**Hand-over after the visit to the waterway contractor**

The customer keeps canals and park ponds clean for towns. Today two people skim leaves, bottles and bags from a punt. They want an unmanned electric boat that cleans the water surface by itself, and would take 100 a year for their depots.

What they need:

- It collects 20 kg of drained litter, at least 50 litres, in one trip. Two people empty it on the bank without tools. Nothing may drift out again when it stops or backs off.
- It clears a path at least 0.9 m wide at 0.7 m/s or more, and passes sluice openings of 1.4 m.
- It works for six hours at an average of 130 W. Their chargers are for 25.6 V packs.
- It floats in 350 mm of water when full.
- It travels in a van with 1.2 m between the wheel arches, in a space 1.8 m long. Two people carry it empty, so they ask for 40 kg.
- Walls are everywhere. A square hit at 0.7 m/s must not damage it.
- Children and dogs come near: a 12 mm test finger must not reach the drive. There must be a stop button, and it must stop when the radio link fails.
- A holed hull must not sink the empty boat.
- Fresh water with sand and weed; stored outdoors from -20 to 60 °C. Electrics to IP65.

Price matters, but so does a boat that a depot can repair: a middle-priced product.

We would build it in our own sheet-metal and machine shop. There is money for a few cheap moulds only, and no injection tools.

# The design

**Where the litter goes**

Twenty kilograms of wet litter is the load that shapes this boat. A single hull pushing a scoop is the simplest idea. With a 1.6 m hull and a half-metre scoop, the litter hangs about 1.05 m ahead of the hull's middle and trims it with 196 N × 1.05 m = 206 N m. Between two hulls the same litter sits only 0.33 m from the middle, which makes 65 N m. A conveyor into a bin would add a motor and a wet belt, and raise the load. So I choose a catamaran with a lift-out basket in its tunnel.

The tunnel is 724 mm wide, too narrow for the 0.9 m path. Widening it to 900 mm with 156 mm pontoons gives 1,212 mm, which no longer fits between the wheel arches. Two guide arms reach forward instead, splayed 8 degrees, with clear netting between their rails. Their rollers stand 1,067 mm apart inside and 1,227 mm outside. Each arm slides out once one clevis pin is drawn.

**Hulls that grow in the sun**

Two hundred pontoons a year justify one cheap rotational mould. They are HDPE with a 3 mm wall, 1,620 mm long, and together hold about 131 litres, twice the loaded mass. Welded aluminium hulls would leave long seams to keep tight.

HDPE creeps under a bolt, so double cones tie the two walls at each bolt and an aluminium sleeve takes the preload. Rubber cones wedged into the mouths carry the sleeve. The hanger bolts are 859 mm apart. HDPE grows about 0.13 mm per metre and degree more than aluminium, so 40 degrees moves them 4.5 mm. The aft hanger is fixed and the fore hanger has a slot with 5 mm each way, on a stainless bush.

The hangers are 6 mm 6061 bars, screwed to the deck box and through a welded frame of 25 mm square tube. Crush tubes in the frame take the screws' preload, and shims take up the scatter of the weldments.

**A dry box over a wet well**

The box is mostly 1.5 mm 5052 sheet, laser cut, folded and TIG welded. Laser and brake need no tools of their own at 100 a year, and ask only for straight folds and corner reliefs. Its floor lies at 340 mm, against an estimated loaded water line of 275 mm at the stern. Two ears run aft beside the basket and carry the motor leads. The 1 mm deck is bonded on. The battery hatch has a sponge gasket squeezed from 4.5 to 3 mm over spacers. The antennas need a cover that isn't metal, so that one is vacuum-formed ASA.

**Keeping the catch**

The basket measures 457 x 538 mm and is 250 mm deep below its windows: about 60 litres. It stands on four rubber rests and runs in HDPE corner angles with 4 mm of play. Slots 11 mm wide drain it.

Afloat, a hinged polypropylene flap closes the mouth. Its 261 cm³ lift about 0.24 N, enough to bring its edge to the surface. The current ahead dips it, and going astern raises it. One hinge is slotted 2 mm each way for the flap's growth. A fixed weir would be simpler, but the water line at the mouth moves about 50 mm between empty and full.

For lifting, a slotted gate hangs on the deck by a hook and stays behind until the basket has risen 161.5 mm, which shuts the mouth. On the bank two buttons turn, the rear door folds down and the litter slides out.

**Arms that meet walls**

Loaded, the boat carries 0.5 × 66 kg × 0.7² = 16 J into a wall. A rigid arm would stand there as a strut. Mine has an 80 mm roller at its tip, so it swings outward, or inward if the wall drives it that way, up to 30 degrees on either side. Steel springs would rust and jam with sand. I put the pintle's 25 mm square between four 18 mm rubber cords in a 50 mm square tube. Cords 42 mm long would take up about 9.5 J in 30 degrees, and only 4 J if the arm stopped at 20. So they are 84 mm long, which doubles their torque: I estimate 10 N m at 5 degrees, 50 at 20 and 80 at 30, and 19 J on either side. If both arms are driven inward they share the hit, and 8 J each stops them near 20 degrees, with 260 mm between their rollers. The longer cords, pintles and tubes cost 0.36 kg. They also end only 18 mm above the level of the thrusters' feet, so a boat set down with its arms on stands on the pintles at the bow. Feet under the bow must take that load instead; the model has none yet.

The rails are 6061 tube, 18 x 1.5 mm above and 25 x 2 mm below. Sideways they have (2,668 + 9,628) / 12.5 = 984 mm³ of section. At 110 MPa beside the welds they yield at 108 N m. The lower rail falls 2 degrees toward the tip, because a full basket lifts the bow.

**Drive**

One propeller with a rudder steers poorly at a standstill. Two thrusters 880 mm apart turn the boat on the spot: one alone gives 54 N × 0.44 m = 24 N m.

At 3,000 rpm I estimate 0.41 N m for each 92 mm propeller, against 0.5 N m rated for the motor, so there is no gearing. At 1,900 rpm torque falls with the square of speed to 0.16 N m, or 33 W per shaft. The remaining 64 W of the 130 cover losses and electronics.

The motors run flooded. A 6 mm stainless shaft turns in water-lubricated polymer bushes, so there is no shaft seal to wear. Hubs, cones and propellers are printed in PA12; the nozzle is turned acetal, which keeps the 1 mm tip gap true. Rings on both cones leave slots of about 8 mm.

**Supply and cables**

The bought pack holds 25.6 V × 40 Ah = 1,024 Wh; six hours take 780. The stop button and a transistor, which opens on loss of radio, both lie in series with the contactor's coil. Each motor lead runs through its ear to a socket in the floor. The thruster's own cable plugs in there, runs down the bracket under three clips and enters the nose cone by a gland.

**Building and mending it**

The box is welded and coated, then gets its fittings and ear leads before the deck closes it. Frame, hangers, electrics and battery follow, then the pontoons with their thrusters, the arms and the basket. A thruster comes off with its bracket after two bolts and a plug. The battery is slower to reach, behind 14 lid screws.

**Check against the brief**

- Litter: room for about 60 litres, met; how well it fills afloat is to be tested. The 20 kg are to be tested too, above all at the thin walls under the basket's handles; full, it weighs about 24 kg for two people. Emptying needs no tools: met.
- Catch kept at rest and astern: to be tested.
- Path: 1,067 mm, met with a light basket; with a full one it is open, as told below. Sluice: 1,227 mm with the arms at rest, met; a knocked arm stands wider until it springs back.
- Speed: I expect about 0.8 m/s at 130 W; to be tested.
- Six hours at 130 W, 25.6 V: met, with 76 % of the pack.
- Depth: about 275 mm at the stern by estimate; to be tested.
- Van: 1,620 x 1,060 mm with the arms off, met.
- Mass: missed. My sum is 46.3 kg; without basket and arms about 38 kg remain to carry. Both come off without tools, so my question to the buyer before release is whether they may be carried separately; a no means taking 6.3 kg out of the boat. Where they would come from is still to be worked out, and the model has none of it.
- Wall at 0.7 m/s: to be tested. By estimate one arm's cords take 9.5 J × 84 / 42 = 19 J on either side, against the boat's 16. At the stop they load the arm with 40 N m × 84 / 42 = 80 N m, and it yields at 108. The thrusters push on meanwhile: at 1,900 rpm up to 43 N over 0.23 m, or 10 J less the drag. Two arms can share that, but one may reach its stop, so a way to cut the drive on contact must be worked out before release. A crash at 1 m/s carries 0.5 × 66 × 1² = 33 J and can bend the arm, which is then replaced. A loaded boat driven into a wall, square and at a slant, must show that the arm stays straight.
- Finger guard: about 8 mm against 12, met.
- Stop button and radio loss: either opens the contactor's coil circuit, met in the wiring; the response to a lost link is to be tested.
- Holed hull: a 28 litre bag in each pontoon against 23 kg, half the empty boat. The lift is there, but how the boat then trims is to be tested. A full basket raises that half to 33 kg, which the bag alone doesn't cover.
- Temperature, sand and weed: the flap's slots cover its growth. At the hangers 5 mm against 4.5 leaves 0.5 for the scatter of the moulded bores, so the slot's length must be set from measured pontoons. The rest is to be tested. IP65: to be tested.
- Repair in a depot: thrusters, arms and basket come off and are replaced with hand tools, met; the welded box and its bonded deck are not made to come apart.
- Moulds: three, for pontoon, cap and rubber cones, and no injection tool: met in number.
- Price: not costed; parts, hours and moulds must be summed before release.

Two more points remain. With 20 kg aboard, the arms' lower rails dip only about 13 mm at the tips. Litter may slip under them there, so a steeper fall or a skirt below them is still to be worked out. And the gate's toe can come within 2 mm of the bulkhead's edge, so I slope it to push the basket back rather than hook.

design.py (build123d, millimetres) builds the pieces and their assembly, and ends with product, the parts list, where each made piece names the folder of its shop programs. Its other words: bodies: what moves as one, the first standing still; joins: how the copies of a body hold; joints: a tree, each at 0 in the pose drawn; after: joints that move first; holds_by: the pair that keeps a setting, or hand, or load; stops: copies that meet at the end of a range; followers: pushed along until they touch; cables: drawn only; order: each copy with the way it comes from, and how far; show: about six seconds of the product at work; comes_out: pulls right out; bends: pressed aside as the other moves; carries: the load of its use; yearly: how many are made in a year; spec: the ratings, loads, sizes and flows of such a product; drives: what moves each axis; tools: tool points with their payload. Part 1 of 4:

FILE: design.py
"""Autonomous water surface cleaning boat: a catamaran with two guide arms, a lift-out litter basket and two ducted thrusters.

x points to the bow, y to port, z up from the thrusters' feet. The panels of the deck box share that origin.
"""
import math

from build123d import *


SIDES = STARBOARD, PORT = (-1, 1)
UP, DOWN, FORE, AFT = (0, 0, 1), (0, 0, -1), (1, 0, 0), (-1, 0, 0)
STANDING = (Align.CENTER, Align.CENTER, Align.MIN)
HANGING = (Align.CENTER, Align.CENTER, Align.MAX)

# Sheet and holes
THIN, THIN_BEND = 1.5, 2  # panels: thickness, inner bend radius
LID_T, DECK_T, STOUT = 1.5, 1, 2
PLATE, PLATE_BEND = 4, 5  # brackets
CLEAR = {3: 3.4, 4: 4.5, 6: 6.6, 8: 9, 12: 12.2, 20: 20.3, 22: 22.3}
CLINCH_HOLE, BLIND_HOLE = {4: 5.4}, {4: 6.35, 6: 8.75}  # open and blind self-clinching nuts
STANDOFF_HOLE = {3: 4.2, 4: 7.1}
WASHER_T = 1.6  # ISO 7089, M6 and M8
SUNK_HEAD = 2.24  # ISO 10642 head over its thread

# Pontoon: flat sides with a crowned rim. Its side outline runs round five circles (x, z, radius)
PONTOON_Y, PONTOON_W, PONTOON_WALL = 440, 156, 3
CROWN, CROWN_R, PONTOON_EDGE = 23, 144, 8
NOSE, SHOULDER, TAIL = (838, 290, 68), (-496, 318, 40), (-618, 229, 50)
KEEL_AFT, KEEL_FORE = (-481, 232, 100), (637, 166, 100)  # under water
PONTOON_FACE = PONTOON_Y - PONTOON_W / 2
HANGER_BOLTS = AFT_BOLT, FORE_BOLT = ((-362, 275), (497, 275))
THRUSTER_BOLTS, ARM_BOLTS = ((-480, 172), (-405, 168)), ((385, 135), (685, 135))
BORE_WAIST, BORE_MOUTH, BORE_ROUND = 20, 36, 6  # wide cones from both sides meet round each bolt and tie the walls
BORE_TAPER = (BORE_MOUTH - BORE_WAIST) / PONTOON_W
CONE_L, CONE_SQUEEZE = 16, 1  # a rubber cone is wedged into each mouth
SLEEVE_D, SLEEVE_WALL = 14, 2.5
PONTOON_CAP_D, PONTOON_CAP_H, PONTOON_CAP_SEAT = 66, 12, 4
PONTOON_BOLT_L, OUTRIGGER_BOLT_L = 180, 200
PONTOON_WASHER_D, PONTOON_WASHER_T = 54, 2
PLUG_HOLE, PLUG_THREAD, PLUG_BOSS_D, PLUG_BOSS_T, PLUG_BOSS_L, PLUG_LAND, PLUG_SINK, PLUG_RAMP = 50, 42, 64, 3, 8, 70, 5, 20
BAG_ROUND, BAG_WALL, BAG_PLAY = 35, 0.3, 0.3

# Deck box
HALF = 356
INSIDE = HALF - THIN
DECK_Z, FLOOR_Z, SKIRT_Z = 520, 340, 315
RIM_Z = DECK_Z - DECK_T
BOW_X, KNUCKLE_Z, BOW_SLOPE = 728, 470, 50
STERN_TOP_X, STERN_X, STERN_KNUCKLE_Z, STERN_RAKE = -498, -540, 468, 9
FLANGE, RELIEF = 20, 2
WELL_HALF, BULKHEAD_X = 279, 25
FOREDECK_X, EAR_TOP_X = 474, -480
BOX_BOLTS_X, BOX_BOLT_HOLE = (-440, -120, 270, 660), 8.5
MOTOR_SOCKET_X, MOTOR_SOCKET_Y, MOTOR_SOCKET_PITCH = -420, 304, 36
RIB_FOOT, RIB_HEAD, RIB_CLIP, RIB_TAB, RIB_BESIDE, LEDGE_RIBS_X = 24, 40, 4, 14, 12, (90, 245, 446)

# Bay lid
BAY_LID_X, BAY_LID_HALF, LID_GAP = (62, 472), 335, 1
OPENING_X, OPENING_HALF, OPENING_R = (86, 450), 311, 4
LEDGE_X, LEDGE_HALF, LEDGE_T = (44, 486), 348, 3
LEDGE_Z = RIM_Z - THIN
GASKET_T, GASKET_SQUEEZE, GASKET_HALF, LID_STOP_D = 4.5, 1.5, 323, 8  # the sealing face stands above the rain in the gutter
BAY_LID_Z = LEDGE_Z + GASKET_T - GASKET_SQUEEZE
LID_SCREWS = [(x, y) for x in (71, 462) for y in range(-312, 313, 104)]
STIFFENER_L, STIFFENER_W, STIFFENER_H = 358, 68, 40

# Lifting loops
LOOP_D, LOOP_SPAN, LOOP_H, LOOP_R, LOOP_Y = 6, 52, 21, 9, 274
LOOP_THREAD, LOOP_DRILLED = 8, 11
BAY_LOOPS_X, BASKET_LOOPS_X = (97, 441), (-385, 52)
FOOT_D, FOOT_TOP_D, FOOT_H, FOOT_FLOOR = 15, 9.5, 5, 1.5

# Antenna cap
CAP_Z, CAP_REAR_SLOPE, CAP_DRAFT, CAP_WALL, CAP_EDGE, CAP_TRIM, CAP_GAP = 566, 70, 4, 2.4, 6, 1.5, 0.5
CAP_BRACKET_Y, CAP_BRACKET_W, CAP_TAB, CAP_SCREW_AT, CAP_HOLE = 150, 30, 38, 25, 5.5
CAP_STUDS_X = (530, 630)
GNSS_AT, RADIO_AT, RADAR_AT = [(570, -280), (570, 280)], [(560, -85), (560, 85)], (615, 0)

# Side funnels
BEZEL_X, BEZEL_Z, BEZEL_D, BEZEL_PROUD, BEZEL_DEEP, BEZEL_FLOOR_D = -190, 444, 90, 1, 15, 43
BEZEL_FLANGE_D, BEZEL_FLANGE_T, BEZEL_BACK, BEZEL_STUD_R = 122, 7, 26, 55
ORING_BORE, ORING_CORD, GROOVE_W, GROOVE_DEEP = 94, 2, 2.7, 1.5
SONAR_THREAD, SONAR_L = 30, 28

# Fittings in the port wall and the bow plate
SWITCH_Z, SOCKET_X, ISOLATOR_X, STOP_X, BREATHER_X, CAMERA_Z = 450, 170, 290, 400, 580, 420

# Frame
TUBE, TUBE_WALL, TUBE_CORNER, SHIMS = 25, 1.5, 3, 2  # a shim more or less at each frame screw takes up the weldments' scatter
TUBE_Y, TUBE_Z = INSIDE - SHIMS * WASHER_T - TUBE / 2, FLOOR_Z - TUBE / 2
LONG_TUBE_X, CROSS_TUBES_X, KEY_HOLE = (-505, 722), (-490, 39, 223), 14
SPACER_D, SPACER_WALL, SPACER_HOLE, WELD_CHAMFER_D = 12, 2.5, 12.2, 14
CROSS_TUBE_L = 2 * TUBE_Y - TUBE
DEFLECTOR_AT, DEFLECTOR_ANGLE, DEFLECTOR_H, DEFLECTOR_BACK, DEFLECTOR_LAP, DEFLECTOR_GAP, DEFLECTOR_NOTCH = (30, 236), 32, 165, 80, 18, 1, (30, 8)
DEFLECTOR_WINDOW = (50, 125)

# Hangers: (bolt through the pontoon, lean, length above that bolt)
HANGER_W, HANGER_T, HANGER_END = 20, 6, 14
HANGER_FOOT_W, HANGER_FOOT, HANGER_NECK, PONTOON_GROWTH = 50, (-40, 68), 83, 5  # behind the pontoon
SLIDE_D, SLIDE_PLAY, SLIDE_FLANGE_D, SLIDE_FLANGE_T, SLIDE_WASHER_T = 13, 0.2, 32, 3, 2
AFT_HANGER, FORE_HANGER = (AFT_BOLT, 11, 170), (FORE_BOLT, 0, 126)

# Basket
BASKET_LID_X, BASKET_LID_HALF, BASKET_LID_CORNER = (-452, 77), 314, 30
REST, REST_T, RESTS_X, REST_Y = (30, 22), 2, (BASKET_LOOPS_X[0], 42), 294
BASKET_LID_Z = DECK_Z + REST_T + PLATE
GUIDE_X, GUIDE_Z, GUIDE_LEG, GUIDE_T, GUIDE_RAMP = (BASKET_LID_X[0], BULKHEAD_X), (150, 518), 30, 6, 50  # in the well's corners
GUIDE_SCREW_AT, GUIDE_SCREWS_Z, GUIDE_SINK, BASKET_PLAY = 19, (362, 465), 0.4, 4
WELL_GAP = GUIDE_T + BASKET_PLAY
BASKET_X, BASKET_HALF = (GUIDE_X[0] + WELL_GAP, GUIDE_X[1] - WELL_GAP), WELL_HALF - WELL_GAP
BASKET_Z, BASKET_LIP, BASKET_FLANGE, BASKET_POST, BASKET_LAP, BASKET_RIB_H, WINDOW_FRAME = 80, 60, 16, 28, 8, 25, 24
BASKET_TAPER, BASKET_FOOT, SKID_H, FIN_W, FIN_Z, TOP_FLANGE_L = 12, 30, 18, 28, (336, 490), 290
HORN_X, HORN_TAIL_W, PAD_L, LOOP_EDGE = (-32, 58), 14, 32, 8  # the plates under the basket's loops
SLOT_W, SLOT_PITCH, SLOT_L, SLOT_ROW, WINDOW_Z = 11, 16, 94, 102, (330, 502)
FLAP_HALF, FLAP_L, FLAP_T, FLAP_ROOT, FLAP_AFLOAT, HINGES_Y = 262, 170, 3, 4, 58, (-135, 135)
FLAP_GROWTH, FLAP_NUT_SLACK = 2, 0.25  # the port hinge's screws slide in slots, under lock nuts that are backed off half a turn
GATE_H, GATE_HOOK, GATE_TOE, GATE_FLANGE_HALF, GATE_SIDE_PLAY, GATE_PLAY, TRACK_LEG, TRACK_Z = 220, 32, 9, 232, 3, (1, 2.5), 15, (200, 420)
GATE_TOE_FALL = 45  # the toe slopes down over the lip, and slides past the bulkhead's edge as the basket is lifted
DOOR_Z, DOOR_GAP, DOOR_LAP, DOOR_SLOT_L, BACK_WINDOW_Z = (116, 330), 2, 12, 80, 360
BUTTON_Z, BUTTON_REACH, BUTTON_W, BUTTON_LIFT, BUTTON_SPACER, BUTTON_GAP = 344, 26, 16, 2, (8, 8), 1.6
HINGE_L, HINGE_LEAF, HINGE_T, HINGE_R, HINGE_HOLES = 40, 16, 1, 3, (24, 10)
BASKET_LIFT = 470

# Guide arms
PIVOT_X, PIVOT_Y = 918, 412
SPLAY, SWING = 8, (-30, 30)  # it gives way inward and outward, and springs back; a hit on both arms ends near 20 inward, with 260 between their rollers, which would meet at 27
RAIL_D, POST_D, POST_PITCH, UPPER_RAIL_Z = 18, 16, 580, 233
RAIL_WALL, POST_WALL, LOWER_RAIL_D, LOWER_RAIL_WALL = 1.5, 3, 25, 2
LOWER_RAIL_Z, LOWER_RAIL_FALL = 146, 2  # at the root; it falls so that the tip stays in the water when the load trims the bow up
BAYS, RAIL_NOSE, COPE_LAND, LOWER_COPE_LAND, DRAIN_D, ROOT_TOP, ROOT_LAND = 2, 14, 5, 10.5, 4, 10, 1.5
ARM_L = BAYS * POST_PITCH
NET_MESH, NET_TWINE, NET_LASHINGS = 20, 1, 7
ROLLER_D, ROLLER_L, ROLLER_PLAY, ROLLER_TUBE_D, ROLLER_HUB_D, ROLLER_HUB_H = 80, 104.5, 0.5, 21, 26, 3
WHEEL_T, WHEEL_WEB, WHEEL_RIM, WHEEL_RIB, WHEEL_SCREW_X, WHEEL_SEAT = 10, 2.5, 3, 11, 15, 4

# The arms' mounts, under water
OUTRIGGER, OUTRIGGER_WALL, OUTRIGGER_X, SLEEVE_HOLE = 30, 2, (365, 845), 14.2
OUTRIGGER_Y, OUTRIGGER_Z = PONTOON_FACE - OUTRIGGER / 2, ARM_BOLTS[0][1]
SPIGOT, SPIGOT_WALL, SPIGOT_CORNER, SPIGOT_X = 25, 3, 4, (705, PIVOT_X - 6)
LOCK_PIN_X, LOCK_PIN_D, LOCK_PIN_L, LOCK_PIN_END, LOCK_PIN_HOLE, R_CLIP_WIRE = 820, 8, 35, 3.5, 8.3, 1.6
PIVOT_T, PIVOT_LAND, PIVOT_LUG, PIVOT_PAD_R = 8, 5, 12, 80
PIVOT_Z = OUTRIGGER_Z - SPIGOT / 2 - PIVOT_T
PIVOT_BORE, FOOT_BORE, PINTLE_PLAY, PLATE_BORE, BEARING_PLAY, PIVOT_CHAMFER = 32, 25, 0.2, 36, 0.4, 0.5
BEARING_FLANGE_D, BEARING_FLANGE_T, FOOT_BEARING_L, PINTLE_END_PLAY = 44, 2, 4, 0.5
JOURNAL_D, PINTLE_D, PINTLE_TAPER_Z = PIVOT_BORE - PINTLE_PLAY, FOOT_BORE - PINTLE_PLAY, (170, 186)
STOP_PIN_D, STOP_PIN_R, STOP_PIN_PLAY, STOP_EAR_R = 12, 46, 0.2, 12
QUADRANT_Z, QUADRANT_T = PIVOT_Z + PIVOT_T + BEARING_FLANGE_T, 6
# The return spring: the pintle's square lies between four rubber cords in a square tube. It gives about 10 N m at 5 degrees, 50 at 20 and 80 at 30, and takes up 19 J
HOUSING, HOUSING_WALL, HOUSING_CORNER, HOUSING_Z, SQUARE, CORD_D, CORD_L = 50, 3, 4, 26, 25, 18, 84
HOUSING_BORE, CORD_Z = HOUSING - 2 * HOUSING_WALL, HOUSING_Z + FOOT_BEARING_L
CORD_R = SQUARE / 2 + (HOUSING_BORE / math.sqrt(2) - SQUARE / 2) / (1 + math.sqrt(2))  # the middle of its pocket, which squeezes it to 15.4
PINTLE_Z, PINTLE_THREAD, PINTLE_WASHER_T = HOUSING_Z - BEARING_FLANGE_T - PINTLE_END_PLAY, 16, 1.5

# Thrusters. Their z is the shaft, from the base's rear face forward; their x points down to the pad
THRUSTER_X, PAD_X, PAD_W, PAD_Z = -570, 62, 32, (-36, -4)
THRUSTER_Z = PLATE + PAD_X
PAD_HOLES = [(y, z) for y in (-10, 10) for z in (-10, -30)]
HUB_R, BASE_L, WEB_Z, TUBE_END_Z, BUSH_D, BUSH_FLANGE = 25, 18, (7, 11), -19, 8, 1
STATOR_D, STATOR_BORE, STATOR_Z = 35, 12, (-17, -3)
STATOR_SEAT_D = STATOR_BORE - 0.1  # room for the epoxy; milled in one set-up with the bush seats
ROTOR_D, ROTOR_Z, ROTOR_END, ROTOR_SCREW_R, END_PLAY = 42.5, (-26, -2), 5, 13, 0.2
SHAFT_D, SHAFT_PLAY, SHAFT_END_Z, FLAT_DEEP, FLAT_L, SET_SCREW_L = 6, 0.04, 20, 0.5, 6, 4
COLLAR_D, COLLAR_L = 14, 7
COLLAR_Z = WEB_Z[1] + BUSH_FLANGE + END_PLAY
SET_SCREWS_Z = ROTOR_SET_Z, COLLAR_SET_Z = (ROTOR_Z[0] + ROTOR_END / 2, COLLAR_Z + COLLAR_L / 2)
PROPELLER_R, PITCH, BLADES, BLADE_Z, HUB_END = 46, 70, 3, -16, 3  # at 3000 rpm it asks 0.41 N m at the bollard and gives 54 N
BLADE_SECTIONS = ((19, 26, 3.6), (28, 37, 3), (38, 44, 2.4), (47, 36, 1.8))  # radius, chord, thickness
NOZZLE_R, NOZZLE_OUT_R, NOZZLE_Z = 47, 56, (-46, 8)
FLARE, FLARE_L, FLARE_ROUND, NOZZLE_LIP, NOZZLE_EDGE = 2, 12, 20, 3, 2
SHOE_R, SHOE_W, SHOE_CORNER, POCKET_PLAY, ARM_SHOE_Z, VANE_SHOE_Z = (41, 52), 10, 2.5, 0.15, (-3, 7), (-45, -35)
SHOE_PILOT, SHOE_HOLE, SHOE_ANGLES = 2.3, 3.2, (45, 135, 225, 315)
POCKET_R, POCKET_W, PAD_INSERT_HOLE = SHOE_R[1] + POCKET_PLAY, SHOE_W + 3 * POCKET_PLAY, (5, 8)
NOSE_TIP_Z, TAIL_Z, NOSE_SCREW_R, NOSE_SEAT, NOSE_POCKET_W, RIBS = 52, (-75, -30.5), 19.5, 5, 6.4, 8
GUARD_T, GUARD_L, INLET_RINGS, OUTLET_RINGS = 1.6, 5, ((47.5, 17), (39, 25.5), (29.5, 32.5)), ((32, -41), (39.5, -41))  # radius and z: slots of 8 at most keep fingers out
CABLE_R, MOTOR_CABLE_D, CABLE_BEND, CABLE_WAY_D = 14, 6, 20, 7.5
GLAND_R, GLAND_Z, GLAND_BOSS_D, GLAND_WALL, GLAND_WEB = 46, 30, 23, 2.5, 3
GLAND_THREAD, GLAND_THREAD_L, GLAND_NUT, GLAND_NUT_T, NUT_PLAY = 12, 8, 17, 5, 0.5
CABLE_RISE, CABLE_RISER_X, CABLE_SLOT = 40, -442, (-2, 17, 8)  # on the bracket: slope, where it turns upright, and its slot's ends and width
CLIPS_ALONG, TOP_CLIP_Z, CLIP_REACH, CLIP_T = (32, 92), 182, 11, 1.2

# Inside the bay
STANDOFF_L, STANDOFF_THREAD, BOARD_STANDOFF_L = 12, 5, 10
SHELF_Z = FLOOR_Z + STANDOFF_L
BATTERY, BATTERY_X, TERMINAL_AT, TERMINAL_H = (175, 330, 135), 188, (60, 120), 12
TRAY_PLAY, TRAY_H, TRAY_WINDOW, STRAP_Y, STRAP_W, STRAP_T = 1, 26, (110, 250), 60, 25, 1.5
TRAY_SCREWS = [(x, y) for x in (-35, 35) for y in (-140, 140)]
STRIP_L, STRIP_W, STRIP_T = 320, 18, 6
BATTERY_Z = SHELF_Z + THIN + STRIP_T
PANEL_X, PANEL_HALF, PANEL_LEDGE = (290, 465), 275, 12
PANEL_SCREWS = [(310, -260), (435, -260), (310, 260), (435, 260), (365, 45)]
PANEL_TOP = SHELF_Z + STOUT
UNIT_FLANGE, UNIT_EAR = 3, 7
# Bought units on the equipment plate: length, width, height, and where each stands (x, y, turn)
ESC, ESC_AT = (80, 40, 22), [(390, -222, 0), (390, 222, 0)]
COMPUTER, COMPUTER_AT = (130, 90, 38), (373, -135, 0)
CONTACTOR, CONTACTOR_AT = (52, 44, 48), (415, 115, 90)
FUSE, FUSE_AT = (64, 26, 24), (328, 115, 90)
BRANCH_FUSE, LOGIC_FUSE_AT, CHARGE_FUSE_AT = (46, 18, 20), (367, 115, 90), (335, 183, 0)
BUSBAR, BUSBAR_AT = (70, 22, 14), (328, -22, 90)
STUD_H, STUD_PITCH, BUSBAR_PITCH = 10, 30, 24
JACK_D, JACK_L, JACK_Z, JACKS_Y, SIDE_JACK_X = 7, 6, 24, (-36, -24, -12, 12, 24, 36), 3
BOARD, BOARD_AT, BOARD_HOLE_INSET = (100, 80, 1.6), (398, -25), 5
BOARD_HOLES = [(i * (BOARD[0] / 2 - BOARD_HOLE_INSET), j * (BOARD[1] / 2 - BOARD_HOLE_INSET)) for i in (-1, 1) for j in (-1, 1)]
BOARD_Z = SHELF_Z + BOARD_STANDOFF_L
# The board's sockets, JST XH, PH and VH and Molex Micro-Fit 3.0: middle of the pin row
SOCKETS = {"supply": (-36, 22), "computer": (-22, -33), "throttle starboard": (-4, -33), "sonar starboard": (14, -33), "leak": (31, -33),
           "stop": (-18, 33), "coil": (-4, 33), "throttle port": (11, 33), "sonar port": (29, 33)}
PROBE_AT, EAR_PROBE_AT, SADDLES_X, SONAR_LANE = (600, 0), (-498, 322), (100, 170), 16  # a leak probe at each end of the floor, whichever way the boat trims


def sin(degrees):
    return math.sin(math.radians(degrees))


def cos(degrees):
    return math.cos(math.radians(degrees))


def tan(degrees):
    return math.tan(math.radians(degrees))


def middle(pair):
    return (pair[0] + pair[1]) / 2


def span(pair):
    return pair[1] - pair[0]


def at(origin, z_dir=UP, x_dir=None):
    """A place whose z points along z_dir: for a screw, the way of its head."""
    return Plane(origin=origin, x_dir=x_dir, z_dir=z_dir).location


def upright(y):
    """A sketch plane with x and z as its axes; it extrudes toward -y."""
    return Plane.XZ.offset(-y)


def patch(x, y, radius=0):
    """A rectangle between two pairs of limits."""
    with BuildSketch() as sketch:
        with Locations((middle(x), middle(y))):
            RectangleRounded(abs(span(x)), abs(span(y)), radius) if radius else Rectangle(abs(span(x)), abs(span(y)))
    return sketch.sketch


def outline(points, radii=()):
    """A polygon whose first corners are rounded by radii."""
    with BuildSketch() as sketch:
        Polygon(*points, align=None)
        for point, radius in zip(points, radii):
            if radius:
                fillet(sketch.vertices().sort_by_distance(point)[0], radius)
    return Sketch([face if face.normal_at().Z > 0 else -face for face in sketch.faces()])


def folded(points, thickness=THIN, radius=THIN_BEND):
    """The section of a folded sheet: points run along one face, and the metal lies to their left."""
    near = [Vector(p) for p in points]
    ways = [(b - a).normalized() for a, b in zip(near, near[1:])]
    lefts = [Vector(-w.Y, w.X) for w in ways]
    far = [p + (a + b) * (thickness / (1 + a.dot(b))) for p, a, b in zip(near, lefts[:1] + lefts, lefts + lefts[-1:])]
    outer = [a.cross(b).Z > 0 for a, b in zip(ways, ways[1:])]
    radii = [0, *(radius + thickness * o for o in outer), 0, 0, *(radius + thickness * (not o) for o in outer[::-1])]
    return outline([(p.X, p.Y) for p in near + far[::-1]], radii)


def turned(points):
    """A solid of revolution about z from (radius, z) points."""
    with BuildPart() as solid:
        with BuildSketch(Plane.XZ):
            Polygon(*points, align=None)
        revolve(axis=Axis.Z)
    return solid.part


# ---------------------------------------------------------------- Pontoons

PONTOON_CIRCLES = (NOSE, SHOULDER, TAIL, KEEL_AFT, KEEL_FORE)
PONTOON_BOLTS = HANGER_BOLTS + THRUSTER_BOLTS + ARM_BOLTS
RIM_DEPTH = 20


def tangent_way(a, b):
    """The outward direction of the straight between two circles of the side outline, in degrees."""
    dx, dz = b[0] - a[0], b[1] - a[1]
    return math.degrees(math.atan2(dz, dx) - math.acos((a[2] - b[2]) / math.hypot(dx, dz)))


def on_circle(circle, way, more=0):
    return circle[0] + (circle[2] + more) * cos(way), circle[1] + (circle[2] + more) * sin(way)


def plug_seat():
    """A flat let into the crown of the tail's slope; its hole lies 40 above the loaded water line and 80 ahead of the stern."""
    way = tangent_way(SHOULDER, TAIL)
    x, z = (middle(pair) for pair in zip(on_circle(SHOULDER, way, CROWN - PLUG_SINK), on_circle(TAIL, way, CROWN - PLUG_SINK)))
    return Plane((x, 0, z), (sin(way), 0, -cos(way)), (cos(way), 0, sin(way)))


def pontoon_body(inset=0):
    """The pontoon's skin, or with an inset the room inside it."""
    half = PONTOON_W / 2 - inset
    ways = [tangent_way(a, b) for a, b in zip(PONTOON_CIRCLES, PONTOON_CIRCLES[1:] + PONTOON_CIRCLES[:1])]
    with BuildSketch() as side:
        with BuildLine():
            for k, circle in enumerate(PONTOON_CIRCLES):
                CenterArc(circle[:2], circle[2] - RIM_DEPTH, ways[k - 1], (ways[k] - ways[k - 1]) % 360)
                Line(on_circle(circle, ways[k], -RIM_DEPTH), on_circle(PONTOON_CIRCLES[(k + 1) % len(ways)], ways[k], -RIM_DEPTH))
        make_face()
    with BuildSketch() as rim:
        with Locations(Location((RIM_DEPTH + CROWN - CROWN_R, 0), 180)):
            Circle(CROWN_R - inset)
        add(patch((0, CROWN_R), (-half, half)), mode=Mode.INTERSECT)
        fillet(rim.vertices().filter_by(lambda v: v.X > 1 and abs(v.Y) > 1), PONTOON_EDGE - inset)
    with BuildPart() as body:
        extrude(Plane.XZ * side.sketch, half, both=True)
        for k, circle in enumerate(PONTOON_CIRCLES):
            (x, z), following = on_circle(circle, ways[k], -RIM_DEPTH), on_circle(PONTOON_CIRCLES[(k + 1) % len(ways)], ways[k], -RIM_DEPTH)
            section = Plane((x, 0, z), (cos(ways[k]), 0, sin(ways[k])), (-sin(ways[k]), 0, cos(ways[k]))) * rim.sketch
            revolve(section, Axis((circle[0], 0, circle[1]), (0, 1, 0)), (ways[k] - ways[k - 1]) % 360)
            extrude(section, math.dist((x, z), following))
        land, depth = PLUG_LAND / 2 + inset * tan(PLUG_RAMP / 2), 2 * PLUG_SINK
        recess = outline([(s * (land + z / tan(PLUG_RAMP)), z - inset) for s, z in ((-1, 0), (1, 0), (1, depth), (-1, depth))])
        extrude(plug_seat() * (Plane.XZ * recess), PONTOON_W, both=True, mode=Mode.SUBTRACT)
        taper = math.atan(BORE_TAPER)
        waist = BORE_WAIST / 2 + inset / math.cos(taper)
        mouth = waist + half * math.tan(taper)
        flare = mouth + BORE_ROUND + 1
        bore = [(mouth, half), (mouth, -half)]
        with BuildSketch(Plane.XY) as tube:
            add(outline([bore[0], (waist, 0), bore[1], (flare, -half), (flare, -half - 1), (0, -half - 1), (0, half + 1), (flare, half + 1), (flare, half)], (BORE_ROUND - inset, 0, BORE_ROUND - inset)))
        core = revolve(tube.sketch, Axis.Y, mode=Mode.PRIVATE)
        with Locations(*[(x, 0, z) for x, z in PONTOON_BOLTS]):
            add(core, mode=Mode.SUBTRACT)
    return body.part


def make_pontoon():
    skin, room = pontoon_body(), pontoon_body(PONTOON_WALL)
    with BuildPart() as pontoon:
        add(skin)
        add(room, mode=Mode.SUBTRACT)
        with Locations(plug_seat()):
            Cylinder(PLUG_HOLE / 2, 4 * PONTOON_WALL, mode=Mode.SUBTRACT)
    return pontoon.part


def round_tube(d, wall, length):
    with BuildPart() as tube:
        with BuildSketch():
            Circle(d / 2)
            Circle(d / 2 - wall, mode=Mode.SUBTRACT)
        extrude(amount=length)
    return tube.part


def make_pontoon_sleeve():
    """Takes the bolt's preload off the polyethylene."""
    return round_tube(SLEEVE_D, SLEEVE_WALL, PONTOON_W)


OUTRIGGER_SLEEVE_L = PONTOON_W + OUTRIGGER - OUTRIGGER_WALL


def make_outrigger_sleeve():
    """Runs on through the outrigger to its far wall, so that both walls take the bolt's moment."""
    return round_tube(SLEEVE_D, SLEEVE_WALL, OUTRIGGER_SLEEVE_L)


def make_rubber_cone():
    """Carries the sleeve right at the pontoon's face. It is moulded larger than its mouth, and stays wedged there however the pontoon's width scatters."""
    mouth = BORE_MOUTH / 2 + CONE_SQUEEZE
    with BuildPart() as cone:
        Cone(mouth - CONE_L * BORE_TAPER, mouth, CONE_L, align=HANGING)
        fillet(cone.edges().group_by(Axis.Z)[0], CONE_SQUEEZE)
        Hole(SLEEVE_D / 2)
    return cone.part


def make_fore_sleeve():
    """Stands on the slide bush's flange."""
    return round_tube(SLEEVE_D, SLEEVE_WALL, PONTOON_W - SLIDE_FLANGE_T)


SLIDE_L = HANGER_T + SLIDE_PLAY


def make_slide_bush():
    """Carries the bolt's preload through the fore hanger's slot and leaves the hanger free to slide."""
    return turned([(CLEAR[8] / 2, -SLIDE_L), (SLIDE_D / 2, -SLIDE_L), (SLIDE_D / 2, 0), (SLIDE_FLANGE_D / 2, 0), (SLIDE_FLANGE_D / 2, SLIDE_FLANGE_T), (CLEAR[8] / 2, SLIDE_FLANGE_T)])


def make_pontoon_washer():
    """Spreads a bracket's bolt over the pontoon's outer face."""
    return round_tube(PONTOON_WASHER_D, (PONTOON_WASHER_D - CLEAR[8]) / 2, PONTOON_WASHER_T)


PONTOON_CAP_RIM, PONTOON_CAP_FLAT_D, PONTOON_CAP_POCKET = 3, 24, 15
PONTOON_CAP_DOME = 45


def make_pontoon_cap():
    with BuildPart() as cap:
        with BuildSketch(Plane.XZ):
            with BuildLine():
                Polyline((PONTOON_CAP_FLAT_D / 2, PONTOON_CAP_H), (0, PONTOON_CAP_H), (0, 0), (PONTOON_CAP_D / 2, 0), (PONTOON_CAP_D / 2, PONTOON_CAP_RIM))
                RadiusArc((PONTOON_CAP_D / 2, PONTOON_CAP_RIM), (PONTOON_CAP_FLAT_D / 2, PONTOON_CAP_H), -PONTOON_CAP_DOME)
            make_face()
        revolve(axis=Axis.Z)
        with Locations((0, 0, PONTOON_CAP_H)):
            CounterBoreHole(CLEAR[8] / 2, PONTOON_CAP_POCKET / 2, PONTOON_CAP_H - PONTOON_CAP_SEAT)
    return cap.part


def hanger_holes(hanger):
    """Along the bar from the pontoon's bolt: the screw through the frame, and the one in the side panel."""
    (_, z), lean, length = hanger
    return (TUBE_Z - z) / cos(lean), length - HANGER_END


def hanger_screws(hanger):
    (x, z), lean, _ = hanger
    return [(x - s * sin(lean), z + s * cos(lean)) for s in hanger_holes(hanger)]


def hanger_bar(hanger, travel=0):
    edge = [(HANGER_FOOT[0], HANGER_FOOT_W / 2), (HANGER_FOOT[1], HANGER_FOOT_W / 2), (HANGER_NECK, HANGER_W / 2), (hanger[2], HANGER_W / 2)]
    radii = (12, 8, 8, 3)
    with BuildPart() as bar:
        with BuildSketch():
            add(outline(edge + [(s, -t) for s, t in edge[::-1]], radii + radii[::-1]))
            SlotCenterToCenter(2 * travel, SLIDE_D + 2 * SLIDE_PLAY, 90, mode=Mode.SUBTRACT) if travel else Circle(CLEAR[8] / 2, mode=Mode.SUBTRACT)
        extrude(amount=-HANGER_T)
        with Locations(*[(s, 0) for s in hanger_holes(hanger)]):
            CounterSinkHole(CLEAR[6] / 2, 6 * SUNK_HEAD / 2, counter_sink_angle=90)
    return bar.part


def make_aft_hanger():
    return hanger_bar(AFT_HANGER)


def make_fore_hanger():
    """Its slot lets the pontoon grow in the sun."""
    return hanger_bar(FORE_HANGER, PONTOON_GROWTH)


# ---------------------------------------------------------------- Frame

def square_tube(x, size=TUBE, wall=TUBE_WALL, corner=TUBE_CORNER):
    with BuildPart() as tube:
        with BuildSketch(Plane.YZ.offset(x[0])):
            RectangleRounded(size, size, corner)
            RectangleRounded(size - 2 * wall, size - 2 * wall, corner - wall, mode=Mode.SUBTRACT)
        extrude(amount=span(x))
    return tube.part


FRAME_SCREWS_X = [hanger_screws(hanger)[0][0] for hanger in (AFT_HANGER, FORE_HANGER)]


def make_long_tube():
    with BuildPart() as tube:
        add(square_tube(LONG_TUBE_X))
        with Locations(*[(x, 0) for x in BOX_BOLTS_X]):
            Cylinder(BOX_BOLT_HOLE / 2, TUBE, align=STANDING, mode=Mode.SUBTRACT)
            Cylinder(KEY_HOLE / 2, TUBE, align=HANGING, mode=Mode.SUBTRACT)  # the bolt's head and washer pass the lower wall
        with Locations(*[at((x, s * TUBE / 2, 0), (0, s, 0)) for s in SIDES for x in FRAME_SCREWS_X]):
            CounterSinkHole(SPACER_HOLE / 2, WELD_CHAMFER_D / 2, TUBE / 2, counter_sink_angle=90)  # the crush tubes' welds are dressed flush
    return tube.part


def make_crush_tube():
    """Welded into the long tube, it takes the frame screw's preload."""
    return round_tube(SPACER_D, SPACER_WALL, TUBE)


def make_cross_tube():
    with BuildPart() as tube:
        add(square_tube((-CROSS_TUBE_L / 2, CROSS_TUBE_L / 2)))
        Cylinder(DRAIN_D / 2, TUBE, align=HANGING, mode=Mode.SUBTRACT)
    return tube.part


def make_deflector():
    """Steers litter into the basket's mouth. Its back leg braces it under the cross tube, its lap lies flat toward the pontoon, and the notches clear the skirt either way up."""
    (x, y), lap_y = DEFLECTOR_AT, PONTOON_FACE - DEFLECTOR_GAP - THIN
    length = (lap_y - y) / sin(DEFLECTOR_ANGLE)
    notch, knee = ((x + s * cos(DEFLECTOR_ANGLE), y + s * sin(DEFLECTOR_ANGLE)) for s in (length - DEFLECTOR_NOTCH[0], length))
    with BuildPart() as plate:
        extrude(folded([(x, y + DEFLECTOR_BACK), (x, y), notch]), DEFLECTOR_H / 2, both=True)
        extrude(folded([notch, knee, (knee[0] + DEFLECTOR_LAP, lap_y)]), DEFLECTOR_H / 2 - DEFLECTOR_NOTCH[1], both=True)
        with BuildSketch(Plane.YZ.offset(x)):
            with Locations((y + DEFLECTOR_BACK / 2, 0)):
                RectangleRounded(*DEFLECTOR_WINDOW, 12)
        extrude(amount=THIN, both=True, mode=Mode.SUBTRACT)
    return plate.part


# ---------------------------------------------------------------- Deck box

BEND_OUT = THIN + THIN_BEND
BOW_TOP = (BOW_X - (RIM_Z - KNUCKLE_Z) / tan(BOW_SLOPE), RIM_Z)
STERN_TOP, STERN_KNUCKLE = (STERN_TOP_X, RIM_Z), (STERN_X, STERN_KNUCKLE_Z)
BEZEL_STUDS = [(BEZEL_STUD_R * cos(a), BEZEL_STUD_R * sin(a)) for a in range(45, 360, 90)]
HANGER_NUTS = [hanger_screws(hanger)[1] for hanger in (AFT_HANGER, FORE_HANGER)]
BOX_BOLTS = [(x, s * TUBE_Y) for s in SIDES for x in BOX_BOLTS_X]
FLOOR_STANDOFFS = [(BATTERY_X + x, y) for x, y in TRAY_SCREWS] + PANEL_SCREWS
CAP_STUDS = [(x, s * CAP_BRACKET_Y) for s in SIDES for x in CAP_STUDS_X]
FOREDECK_HOLES = GNSS_AT + RADIO_AT + [RADAR_AT]
RIBS_X = [*(x + RIB_BESIDE for x, _ in HANGER_NUTS), *LEDGE_RIBS_X]
GUIDE_NUTS = [(x, z) for x in (GUIDE_X[0] + GUIDE_SCREW_AT, GUIDE_X[1] - GUIDE_SCREW_AT) for z in GUIDE_SCREWS_Z]
SOCKET_SCREWS = [(MOTOR_SOCKET_X + k * MOTOR_SOCKET_PITCH / 2, s * MOTOR_SOCKET_Y) for s in SIDES for k in (-1, 1)]


def stern_foot(z):
    return STERN_X + (STERN_KNUCKLE_Z - z) * tan(STERN_RAKE), z


def flanged_wall(shape, y, toward, flange_x, reliefs):
    """An upright panel with its outer face at y, and a top flange that points toward +y or -y."""
    bend_z = RIM_Z - BEND_OUT
    section = [(y, bend_z - 1), (y, RIM_Z), (y + toward * FLANGE, RIM_Z)]
    with BuildPart() as wall:
        with BuildSketch(upright(y)):
            add(shape)
            add(patch(flange_x, (bend_z, DECK_Z)), mode=Mode.SUBTRACT)
            with Locations(*[(x, RIM_Z) for x in reliefs]):
                SlotOverall(2 * (BEND_OUT + RELIEF), RELIEF, rotation=90, mode=Mode.SUBTRACT)
        extrude(amount=-toward * THIN)
        extrude(Plane.YZ.offset(flange_x[0]) * folded(section[::-toward]), span(flange_x))
    return wall.part


def side_panel(side):
    shape = outline([STERN_TOP, STERN_KNUCKLE, stern_foot(SKIRT_Z), (BOW_X, SKIRT_Z), (BOW_X, KNUCKLE_Z), BOW_TOP], (BEND_OUT, BEND_OUT, BEND_OUT, 0, BEND_OUT, BEND_OUT))
    blank = flanged_wall(shape, side * HALF, -side, (EAR_TOP_X + RELIEF, FOREDECK_X - RELIEF), (EAR_TOP_X + RELIEF / 2, FOREDECK_X - RELIEF / 2))
    with BuildPart() as panel:
        add(blank)
        with BuildSketch(upright(side * HALF)):
            with Locations((BEZEL_X, BEZEL_Z)):
                Circle(BEZEL_D / 2 + 0.3)
                with Locations(*BEZEL_STUDS):
                    Circle(2)  # M4 clinch studs
            with Locations(*[(x, TUBE_Z) for x in FRAME_SCREWS_X]):
                Circle(CLEAR[6] / 2)
            with Locations(*HANGER_NUTS):
                Circle(BLIND_HOLE[6] / 2)
            if side == PORT:
                with Locations(*[(x, SWITCH_Z) for x in (SOCKET_X, ISOLATOR_X, STOP_X)]):
                    Circle(CLEAR[22] / 2)
                with Locations((BREATHER_X, SWITCH_Z)):
                    Circle(CLEAR[12] / 2)
        extrude(amount=THIN, both=True, mode=Mode.SUBTRACT)
    return panel.part


def make_starboard_side_panel():
    return side_panel(STARBOARD)


def make_port_side_panel():
    return side_panel(PORT)


def make_side_rib():
    """Stands behind each hanger's upper screw, and under the hatch's ledge, which it ties to wall and floor."""
    height, knee = LEDGE_Z - LEDGE_T - FLOOR_Z - THIN, BEND_OUT + RELIEF
    with BuildPart() as rib:
        extrude(outline([(0, knee + RIB_CLIP), (RIB_CLIP, knee), (RIB_FOOT, knee), (RIB_HEAD, height), (RIB_CLIP, height), (0, height - RIB_CLIP)]), THIN)
        extrude(Plane.YZ.offset(RIB_CLIP) * folded([(0, RIB_TAB), (0, 0), (knee, 0)]), RIB_FOOT - RIB_CLIP)
    return rib.part


def make_port_well_wall():
    shape = outline([STERN_TOP, STERN_KNUCKLE, stern_foot(FLOOR_Z), (BULKHEAD_X, FLOOR_Z), (BULKHEAD_X, RIM_Z)], 3 * [BEND_OUT])
    blank = flanged_wall(shape, WELL_HALF, 1, (EAR_TOP_X + RELIEF, BULKHEAD_X), (EAR_TOP_X + RELIEF / 2,))
    with BuildPart() as wall:
        add(blank)
        with BuildSketch(upright(WELL_HALF)):
            with Locations(*GUIDE_NUTS):
                Circle(BLIND_HOLE[6] / 2)
        extrude(amount=-THIN, mode=Mode.SUBTRACT)
    return wall.part


def mirrored(part):
    with BuildPart() as other:
        mirror(part, Plane.XZ)
    return other.part


def make_starboard_well_wall():
    return mirrored(make_port_well_wall())


def make_floor():
    """The bay's floor and the two ears, which are folded up as transoms."""
    section = folded([(EAR_TOP_X, RIM_Z), STERN_TOP, STERN_KNUCKLE, stern_foot(FLOOR_Z), (BOW_X - THIN, FLOOR_Z)])
    with BuildPart() as floor:
        extrude(Plane.XZ * section, INSIDE, both=True)
        extrude(patch((STERN_X - 1, BULKHEAD_X + THIN), (-WELL_HALF - THIN, WELL_HALF + THIN)), DECK_Z, mode=Mode.SUBTRACT)
        with BuildSketch(Plane.XY.offset(FLOOR_Z)):
            with Locations(*BOX_BOLTS):
                Circle(BLIND_HOLE[6] / 2)
            with Locations(*FLOOR_STANDOFFS):
                Circle(STANDOFF_HOLE[4] / 2)
            with Locations(*[(MOTOR_SOCKET_X, s * MOTOR_SOCKET_Y) for s in SIDES]):
                Circle(CLEAR[20] / 2)
            with Locations(*SOCKET_SCREWS):
                Circle(BLIND_HOLE[4] / 2)
        extrude(amount=THIN, mode=Mode.SUBTRACT)
    return floor.part


def make_bulkhead():
    """Closes the bay toward the basket's well; its flange has wings that reach across the ears."""
    wing_x = (BULKHEAD_X + BEND_OUT + 3, BAY_LID_X[0] - LID_GAP)
    with BuildPart() as bulkhead:
        extrude(Plane.XZ * folded([(wing_x[1], RIM_Z), (BULKHEAD_X, RIM_Z), (BULKHEAD_X, FLOOR_Z)]), WELL_HALF + THIN, both=True)
        extrude(Plane.XY.offset(LEDGE_Z) * patch(wing_x, (FLANGE - HALF + 0.2, HALF - FLANGE - 0.2)), THIN)
    return bulkhead.part


def make_bow_plate():
    with BuildPart() as plate:
        extrude(Plane.XZ * folded([(BOW_X, SKIRT_Z), (BOW_X, KNUCKLE_Z), BOW_TOP, (FOREDECK_X, RIM_Z)]), INSIDE, both=True)
        with BuildSketch(Plane.XY.offset(RIM_Z)):
            with Locations(*FOREDECK_HOLES):
                Circle(CLEAR[12] / 2)
            with Locations(*CAP_STUDS):
                Circle(2)  # M4 clinch studs
        extrude(amount=-THIN, mode=Mode.SUBTRACT)
        with BuildSketch(Plane.YZ.offset(BOW_X)):
            with Locations((0, CAMERA_Z)):
                Circle(CLEAR[22] / 2)
        extrude(amount=-THIN, mode=Mode.SUBTRACT)
    return plate.part


def hatch_ring(x, half, hole, thickness):
    with BuildPart() as ring:
        with BuildSketch():
            add(patch(x, (-half, half), 3))
            add(patch(OPENING_X, (-OPENING_HALF, OPENING_HALF), OPENING_R), mode=Mode.SUBTRACT)
            with Locations(*LID_SCREWS):
                Circle(hole / 2, mode=Mode.SUBTRACT)
        extrude(amount=thickness)
    return ring.part


def make_hatch_ledge():
    return hatch_ring(LEDGE_X, LEDGE_HALF, BLIND_HOLE[4], LEDGE_T)


def make_hatch_gasket():
    """Drawn at its free thickness, midway between ledge and lid."""
    return hatch_ring(BAY_LID_X, GASKET_HALF, LID_STOP_D, GASKET_T)


def make_lid_stop():
    """The lid is screwed down on it, which sets the gasket's squeeze."""
    return round_tube(LID_STOP_D, (LID_STOP_D - CLEAR[4]) / 2, GASKET_T - GASKET_SQUEEZE)


def make_deck():
    with BuildPart() as deck:
        with BuildSketch():
            add(patch((STERN_TOP_X, FOREDECK_X - LID_GAP), (-HALF, HALF), 2))
            add(patch((STERN_X, BULKHEAD_X), (-WELL_HALF, WELL_HALF), 2), mode=Mode.SUBTRACT)
            add(patch((BAY_LID_X[0] - LID_GAP, BOW_X), (-BAY_LID_HALF - LID_GAP, BAY_LID_HALF + LID_GAP), 3 + LID_GAP), mode=Mode.SUBTRACT)
        extrude(amount=DECK_T)
    return deck.part


def loop_legs(xs):
    return [(x, s * LOOP_Y + k * LOOP_SPAN / 2) for s in SIDES for x in xs for k in (-1, 1)]


def make_bay_lid():
    with BuildPart() as lid:
        with BuildSketch():
            add(patch(BAY_LID_X, (-BAY_LID_HALF, BAY_LID_HALF), 3))
            with Locations(*LID_SCREWS):
                Circle(CLEAR[4] / 2, mode=Mode.SUBTRACT)
            with Locations(*loop_legs(BAY_LOOPS_X)):
                Circle(CLEAR[3] / 2, mode=Mode.SUBTRACT)
        extrude(amount=LID_T)
    return lid.part


def make_lid_stiffener():
    """Keeps the lid's short edges down on the gasket; the loops' screws hold it."""
    edge = LOOP_SPAN / 2 + 8
    with BuildPart() as angle:
        extrude(Plane.YZ * folded([(edge, -STIFFENER_H), (edge, 0), (edge - STIFFENER_W, 0)]), STIFFENER_L / 2, both=True)
        with GridLocations(span(BAY_LOOPS_X), LOOP_SPAN, 2, 2):
            Hole(CLEAR[3] / 2)
    return angle.part


def make_lifting_loop():
    with BuildPart() as loop:
        with BuildLine(Plane.YZ) as path:
            FilletPolyline((-LOOP_SPAN / 2, 0), (-LOOP_SPAN / 2, LOOP_H), (LOOP_SPAN / 2, LOOP_H), (LOOP_SPAN / 2, 0), radius=LOOP_R)
        with BuildSketch():
            with Locations((0, -LOOP_SPAN / 2)):
                Circle(LOOP_D / 2)
        sweep(path=path.line)
        with GridLocations(0, LOOP_SPAN, 1, 2):
            Cylinder(1.5, LOOP_THREAD, align=STANDING, mode=Mode.SUBTRACT)  # M3
            Cylinder(1.25, LOOP_DRILLED - 0.75, align=STANDING, mode=Mode.SUBTRACT)
    return loop.part


FOOT_SOCKET, FOOT_RIM = LOOP_D + 0.4, 1


def make_loop_foot():
    with BuildPart() as foot:
        add(turned([(0, 0), (FOOT_D / 2, 0), (FOOT_D / 2, FOOT_RIM), (FOOT_TOP_D / 2, FOOT_H), (0, FOOT_H)]))
        with Locations((0, 0, FOOT_H)):
            CounterBoreHole(CLEAR[3] / 2, FOOT_SOCKET / 2, FOOT_H - FOOT_FLOOR)
    return foot.part


def make_rubber_strip():
    with BuildPart() as strip:
        with BuildSketch():
            RectangleRounded(STRIP_L, STRIP_W, 3)
        extrude(amount=STRIP_T)
    return strip.part


def make_basket_rest():
    """The plates under the basket's loops stand on four of these."""
    with BuildPart() as rest:
        with BuildSketch():
            RectangleRounded(*REST, 3)
        extrude(amount=REST_T)
    return rest.part


def cap_feet(inset=0):
    """Where the cap's rear and front slopes meet the foredeck."""
    return FOREDECK_X + inset / sin(CAP_REAR_SLOPE), BOW_TOP[0] - inset / sin(BOW_SLOPE)

def cap_body(inset=0, below=0):
    """The cap's skin above the foredeck, or with an inset the room inside it; below carries it on downward."""
    (rear, front), top, half = cap_feet(inset), CAP_Z - RIM_Z - inset, HALF - inset / cos(CAP_DRAFT)
    with BuildPart() as body:
        profile = [(rear + z / tan(CAP_REAR_SLOPE), z) for z in (top, -below)] + [(front - z / tan(BOW_SLOPE), z) for z in (-below, top)]
        extrude(Plane.XZ * outline(profile), 2 * HALF, both=True)
        ends = [(s * (half - z * tan(CAP_DRAFT)), z) for s, z in ((-1, top + 1), (-1, -below - 1), (1, -below - 1), (1, top + 1))]
        extrude(Plane.YZ * outline(ends), 2 * BOW_X, mode=Mode.INTERSECT)
        fillet(body.edges().filter_by(lambda e: e.center().Z > 1 - below), CAP_EDGE - inset)
    return body.part


def cap_screws(inset=0, ys=(-CAP_BRACKET_Y, CAP_BRACKET_Y)):
    """Planes on the two slopes at the cap's screws, so far under its skin."""
    rear, front = cap_feet(CAP_WALL)
    slopes = [(Vector(rear, 0, 0), Vector(cos(CAP_REAR_SLOPE), 0, sin(CAP_REAR_SLOPE)), Vector(-sin(CAP_REAR_SLOPE), 0, cos(CAP_REAR_SLOPE))),
              (Vector(front, 0, 0), Vector(-cos(BOW_SLOPE), 0, sin(BOW_SLOPE)), Vector(sin(BOW_SLOPE), 0, cos(BOW_SLOPE)))]
    return [Plane(foot + Vector(0, y, 0) + rise * CAP_SCREW_AT + out * (CAP_WALL - inset), z_dir=out) for y in ys for foot, rise, out in slopes]


def make_antenna_cap():
    skin, room = cap_body(), cap_body(CAP_WALL, 1)
    with BuildPart() as cap:
        add(skin)
        add(room, mode=Mode.SUBTRACT)
        split(bisect_by=Plane.YZ.offset(BOW_TOP[0] - CAP_TRIM), keep=Keep.BOTTOM)  # no feather edge
        split(bisect_by=Plane.XY.offset(CAP_GAP))  # spray drains under its rim
        with Locations(*cap_screws()):
            Cylinder(CAP_HOLE / 2, 4 * CAP_WALL, mode=Mode.SUBTRACT)
    return cap.part


def make_cap_bracket():
    rear, front = cap_feet(CAP_WALL)
    section = folded([(rear + CAP_TAB * cos(CAP_REAR_SLOPE), CAP_TAB * sin(CAP_REAR_SLOPE)), (rear, 0), (front, 0), (front - CAP_TAB * cos(BOW_SLOPE), CAP_TAB * sin(BOW_SLOPE))])
    with BuildPart() as bracket:
        extrude(Plane.XZ * section, CAP_BRACKET_W / 2, both=True)
        with Locations(*[(x, 0) for x in CAP_STUDS_X]):
            Cylinder(CLEAR[4] / 2, 4 * THIN, mode=Mode.SUBTRACT)
        with Locations(*cap_screws(CAP_WALL, [0])):
            Cylinder(CLINCH_HOLE[4] / 2, 4 * THIN, mode=Mode.SUBTRACT)
    return bracket.part


GROOVE_R = (ORING_BORE + ORING_CORD) / 2
BEZEL_LAND, BEZEL_BOSS_D = 1.5, 46


def make_sonar_bezel():
    """A funnel round the ranging sensor; z = 0 is the side panel's outer face."""
    back = -THIN - BEZEL_FLANGE_T
    with BuildPart() as bezel:
        add(turned([(SONAR_THREAD / 2, -BEZEL_DEEP), (BEZEL_FLOOR_D / 2, -BEZEL_DEEP), (BEZEL_D / 2 - BEZEL_LAND, BEZEL_PROUD), (BEZEL_D / 2, BEZEL_PROUD), (BEZEL_D / 2, -THIN),
                    (BEZEL_FLANGE_D / 2, -THIN), (BEZEL_FLANGE_D / 2, back), (BEZEL_D / 2 + 2, back), (BEZEL_BOSS_D / 2, -BEZEL_BACK), (SONAR_THREAD / 2, -BEZEL_BACK)]))  # M30 x 1.5
        with BuildSketch(Plane.XY.offset(-THIN)):
            Circle(GROOVE_R + GROOVE_W / 2)
            Circle(GROOVE_R - GROOVE_W / 2, mode=Mode.SUBTRACT)
        extrude(amount=-GROOVE_DEEP, mode=Mode.SUBTRACT)
        with Locations(*BEZEL_STUDS):
            Hole(CLEAR[4] / 2)
    return bezel.part


# ---------------------------------------------------------------- Basket

BASKET_L, BASKET_W, BASKET_KNEE_Z = span(BASKET_X), 2 * (BASKET_HALF - THIN), BASKET_Z + BASKET_FOOT
PAN_X, PAN_HALF, LIP_Z = (BASKET_X[0] + THIN, BASKET_X[1] - THIN), BASKET_HALF - BASKET_POST + BASKET_LAP, BASKET_Z + BASKET_LIP
SLOT_ROWS_Z = BASKET_KNEE_Z + 8 + SLOT_ROW
WALL_TOP_Z, FOOT_SLOPE = BASKET_LID_Z - PLATE, math.degrees(math.atan(BASKET_TAPER / BASKET_FOOT))
GATE_X, GATE_HALF = PAN_X[1] - GATE_PLAY[1] - THIN, BASKET_W / 2 - GATE_SIDE_PLAY
GATE_DROP, GATE_RISE = DECK_Z + THIN - GATE_H - LIP_Z, BASKET_LID_Z - DECK_Z - THIN
TRACK_X = GATE_X - GATE_PLAY[0]
# Upright, the flap lies on the back of the gate's tracks. Its hinges stand inside the pan's front slope, the door's outside the rear one
FLAP_FACE = HINGE_R - HINGE_T
FLAP_PIN_X, DOOR_PIN_X = TRACK_X - THIN - FLAP_FACE, BASKET_X[0] - HINGE_R
FLAP_AXIS = (FLAP_PIN_X, 0, BASKET_KNEE_Z + (THIN + HINGE_R - (PAN_X[1] - FLAP_PIN_X) * cos(FOOT_SLOPE)) / sin(FOOT_SLOPE))
DOOR_AXIS = (DOOR_PIN_X, 0, BASKET_KNEE_Z + ((PAN_X[0] - DOOR_PIN_X) * cos(FOOT_SLOPE) - HINGE_R) / sin(FOOT_SLOPE))
FLAP_SWING = round(math.degrees(math.acos((BASKET_Z + THIN - FLAP_AXIS[2]) / FLAP_L) - (FLAP_T - FLAP_FACE) / FLAP_L), 1)  # down to the pan's bottom
DOOR_SWING = round(180 + FOOT_SLOPE + 3.5, 1)  # until the hinges' screws meet
DOOR_HALF, BACK_Z = BASKET_HALF - BASKET_POST - DOOR_GAP, DOOR_Z[1] - DOOR_LAP


def hinge_places(axis, lean):
    """The two hinges on an axis, with their moving leaves leaning so far aft of upright and their knuckles aft."""
    return [Location((axis[0], y, axis[2]), (0, -lean, 0)) * at((HINGE_R, 0, 0), AFT, (0, -1, 0)) for y in HINGES_Y]


def leaf_screws(places, leaf):
    """On the back of the fixed (-1) or the moving (1) leaves."""
    return [place * Pos(s * HINGE_HOLES[0] / 2, leaf * HINGE_HOLES[1]) for place in places for s in SIDES]


LIP_HINGES, FLAP_HINGES = hinge_places(FLAP_AXIS, -FOOT_SLOPE), hinge_places(FLAP_AXIS, FLAP_AFLOAT)
SILL_HINGES, DOOR_HINGES = hinge_places(DOOR_AXIS, FOOT_SLOPE), hinge_places(DOOR_AXIS, 0)
PAN_SCREWS = leaf_screws(LIP_HINGES + SILL_HINGES, -1)


def slots(width, rows, length=SLOT_L):
    """A field of drain slots, narrower than a bottle cap or a leaf."""
    with BuildSketch() as field:
        with GridLocations(SLOT_PITCH, length + SLOT_ROW - SLOT_L, int((width - 24) / SLOT_PITCH), rows):
            SlotOverall(length, SLOT_W, rotation=90)
    return field.sketch


def windows(width, z):
    """Above the litter, on both sides of a mullion."""
    with BuildSketch() as pair:
        add([patch((s * 12, s * (width / 2 - WINDOW_FRAME)), z, 15) for s in SIDES])
    return pair.sketch


def make_basket_pan():
    """Bottom, the door's sill and the lip that the gate shuts on; its foot tapers to find the well."""
    back, front = PAN_X
    section = folded([(back, BASKET_KNEE_Z), (back + BASKET_TAPER, BASKET_Z), (front - BASKET_TAPER, BASKET_Z), (front, BASKET_KNEE_Z), (front, LIP_Z)])
    with BuildPart() as pan:
        extrude(Plane.XZ * section, BASKET_W / 2, both=True)
        with BuildSketch(Plane.YZ.offset(front)):
            for s in SIDES:
                add(patch((s * PAN_HALF, s * BASKET_HALF), (BASKET_KNEE_Z + 8, LIP_Z)))  # the lip laps inside the sides' corner posts
        extrude(amount=-THIN, mode=Mode.SUBTRACT)
        extrude(Plane((middle(BASKET_X), 0, BASKET_Z), (0, 1, 0), UP) * slots(BASKET_W, 4), THIN, mode=Mode.SUBTRACT)
        with Locations(*PAN_SCREWS):
            Cylinder(CLEAR[3] / 2, 4 * THIN, mode=Mode.SUBTRACT)
    return pan.part


def make_basket_back():
    """Laps inside the rear posts above the door, and carries its buttons."""
    back = PAN_X[0]
    with BuildPart() as panel:
        extrude(Plane.XZ * folded([(back + BASKET_FLANGE, BASKET_LID_Z), (back, BASKET_LID_Z), (back, BACK_Z)]), PAN_HALF, both=True)
        with BuildSketch(Plane.YZ.offset(back)):
            add(windows(2 * PAN_HALF, (BACK_WINDOW_Z, WINDOW_Z[1])))
            with Locations(*[(y, BUTTON_Z) for y in HINGES_Y]):
                Circle(CLEAR[4] / 2)
        extrude(amount=THIN, mode=Mode.SUBTRACT)
    return panel.part


def make_basket_door():
    """Folds down between the rear posts; the litter slides out over it when the front loops are lifted."""
    with BuildPart() as door:
        with BuildSketch(Plane.YZ.offset(BASKET_X[0])):
            add(patch((-DOOR_HALF, DOOR_HALF), DOOR_Z, 4))
            with Locations((0, middle(DOOR_Z))):
                add(slots(2 * DOOR_HALF, 2, DOOR_SLOT_L), mode=Mode.SUBTRACT)
        extrude(amount=THIN)
        with Locations(*leaf_screws(DOOR_HINGES, 1)):
            Cylinder(CLEAR[3] / 2, 4 * THIN, mode=Mode.SUBTRACT)
    return door.part


def make_door_button():
    """Hangs over the door's top edge, along x; a squeezed O-ring keeps it where it is turned to."""
    top = BUTTON_SPACER[1] - BUTTON_GAP
    with BuildPart() as button:
        with BuildSketch(Plane.XY.offset(BUTTON_LIFT)):
            SlotCenterPoint((BUTTON_REACH / 2, 0), (0, 0), BUTTON_W)
        extrude(amount=top - BUTTON_LIFT)
        chamfer(button.edges().group_by(Axis.Z)[0], 1)
        Cylinder(BUTTON_W / 2 - 1, top, align=STANDING)
        with Locations((BUTTON_REACH - 3, 0, top)):
            Box(BUTTON_W, 3, 8, align=STANDING)  # finger grip
        Hole(BUTTON_SPACER[0] / 2 + 0.2)
    return button.part


def make_basket_gate():
    """While the basket is seated its hook lies on the deck, and the mouth is open. As the basket is lifted it stays behind until the lip meets it."""
    top = DECK_Z + THIN
    knee = top - GATE_H + (PAN_X[1] - GATE_X) * tan(GATE_TOE_FALL)
    toe = (GATE_X + GATE_TOE * cos(GATE_TOE_FALL), knee - GATE_TOE * sin(GATE_TOE_FALL))
    with BuildPart() as gate:
        extrude(Plane.XZ * folded([(GATE_X + GATE_HOOK, top), (GATE_X, top), (GATE_X, knee), toe]), GATE_FLANGE_HALF, both=True)
        extrude(Plane.YZ.offset(GATE_X) * patch((-GATE_HALF, GATE_HALF), (knee + BEND_OUT + 1, top - BEND_OUT - 1), 5), THIN)
        with BuildSketch(Plane.YZ.offset(GATE_X)):
            with Locations((0, top - GATE_H / 2)):
                add(slots(2 * GATE_HALF, 2))
        extrude(amount=THIN, mode=Mode.SUBTRACT)
    return gate.part


def make_gate_track():
    """With the front post it forms the gate's channel."""
    with BuildPart() as track:
        with BuildSketch():
            Polygon((0, 0), (TRACK_LEG, 0), (TRACK_LEG, THIN), (THIN, THIN), (THIN, TRACK_LEG), (0, TRACK_LEG), align=None)
        extrude(amount=span(TRACK_Z))
    return track.part
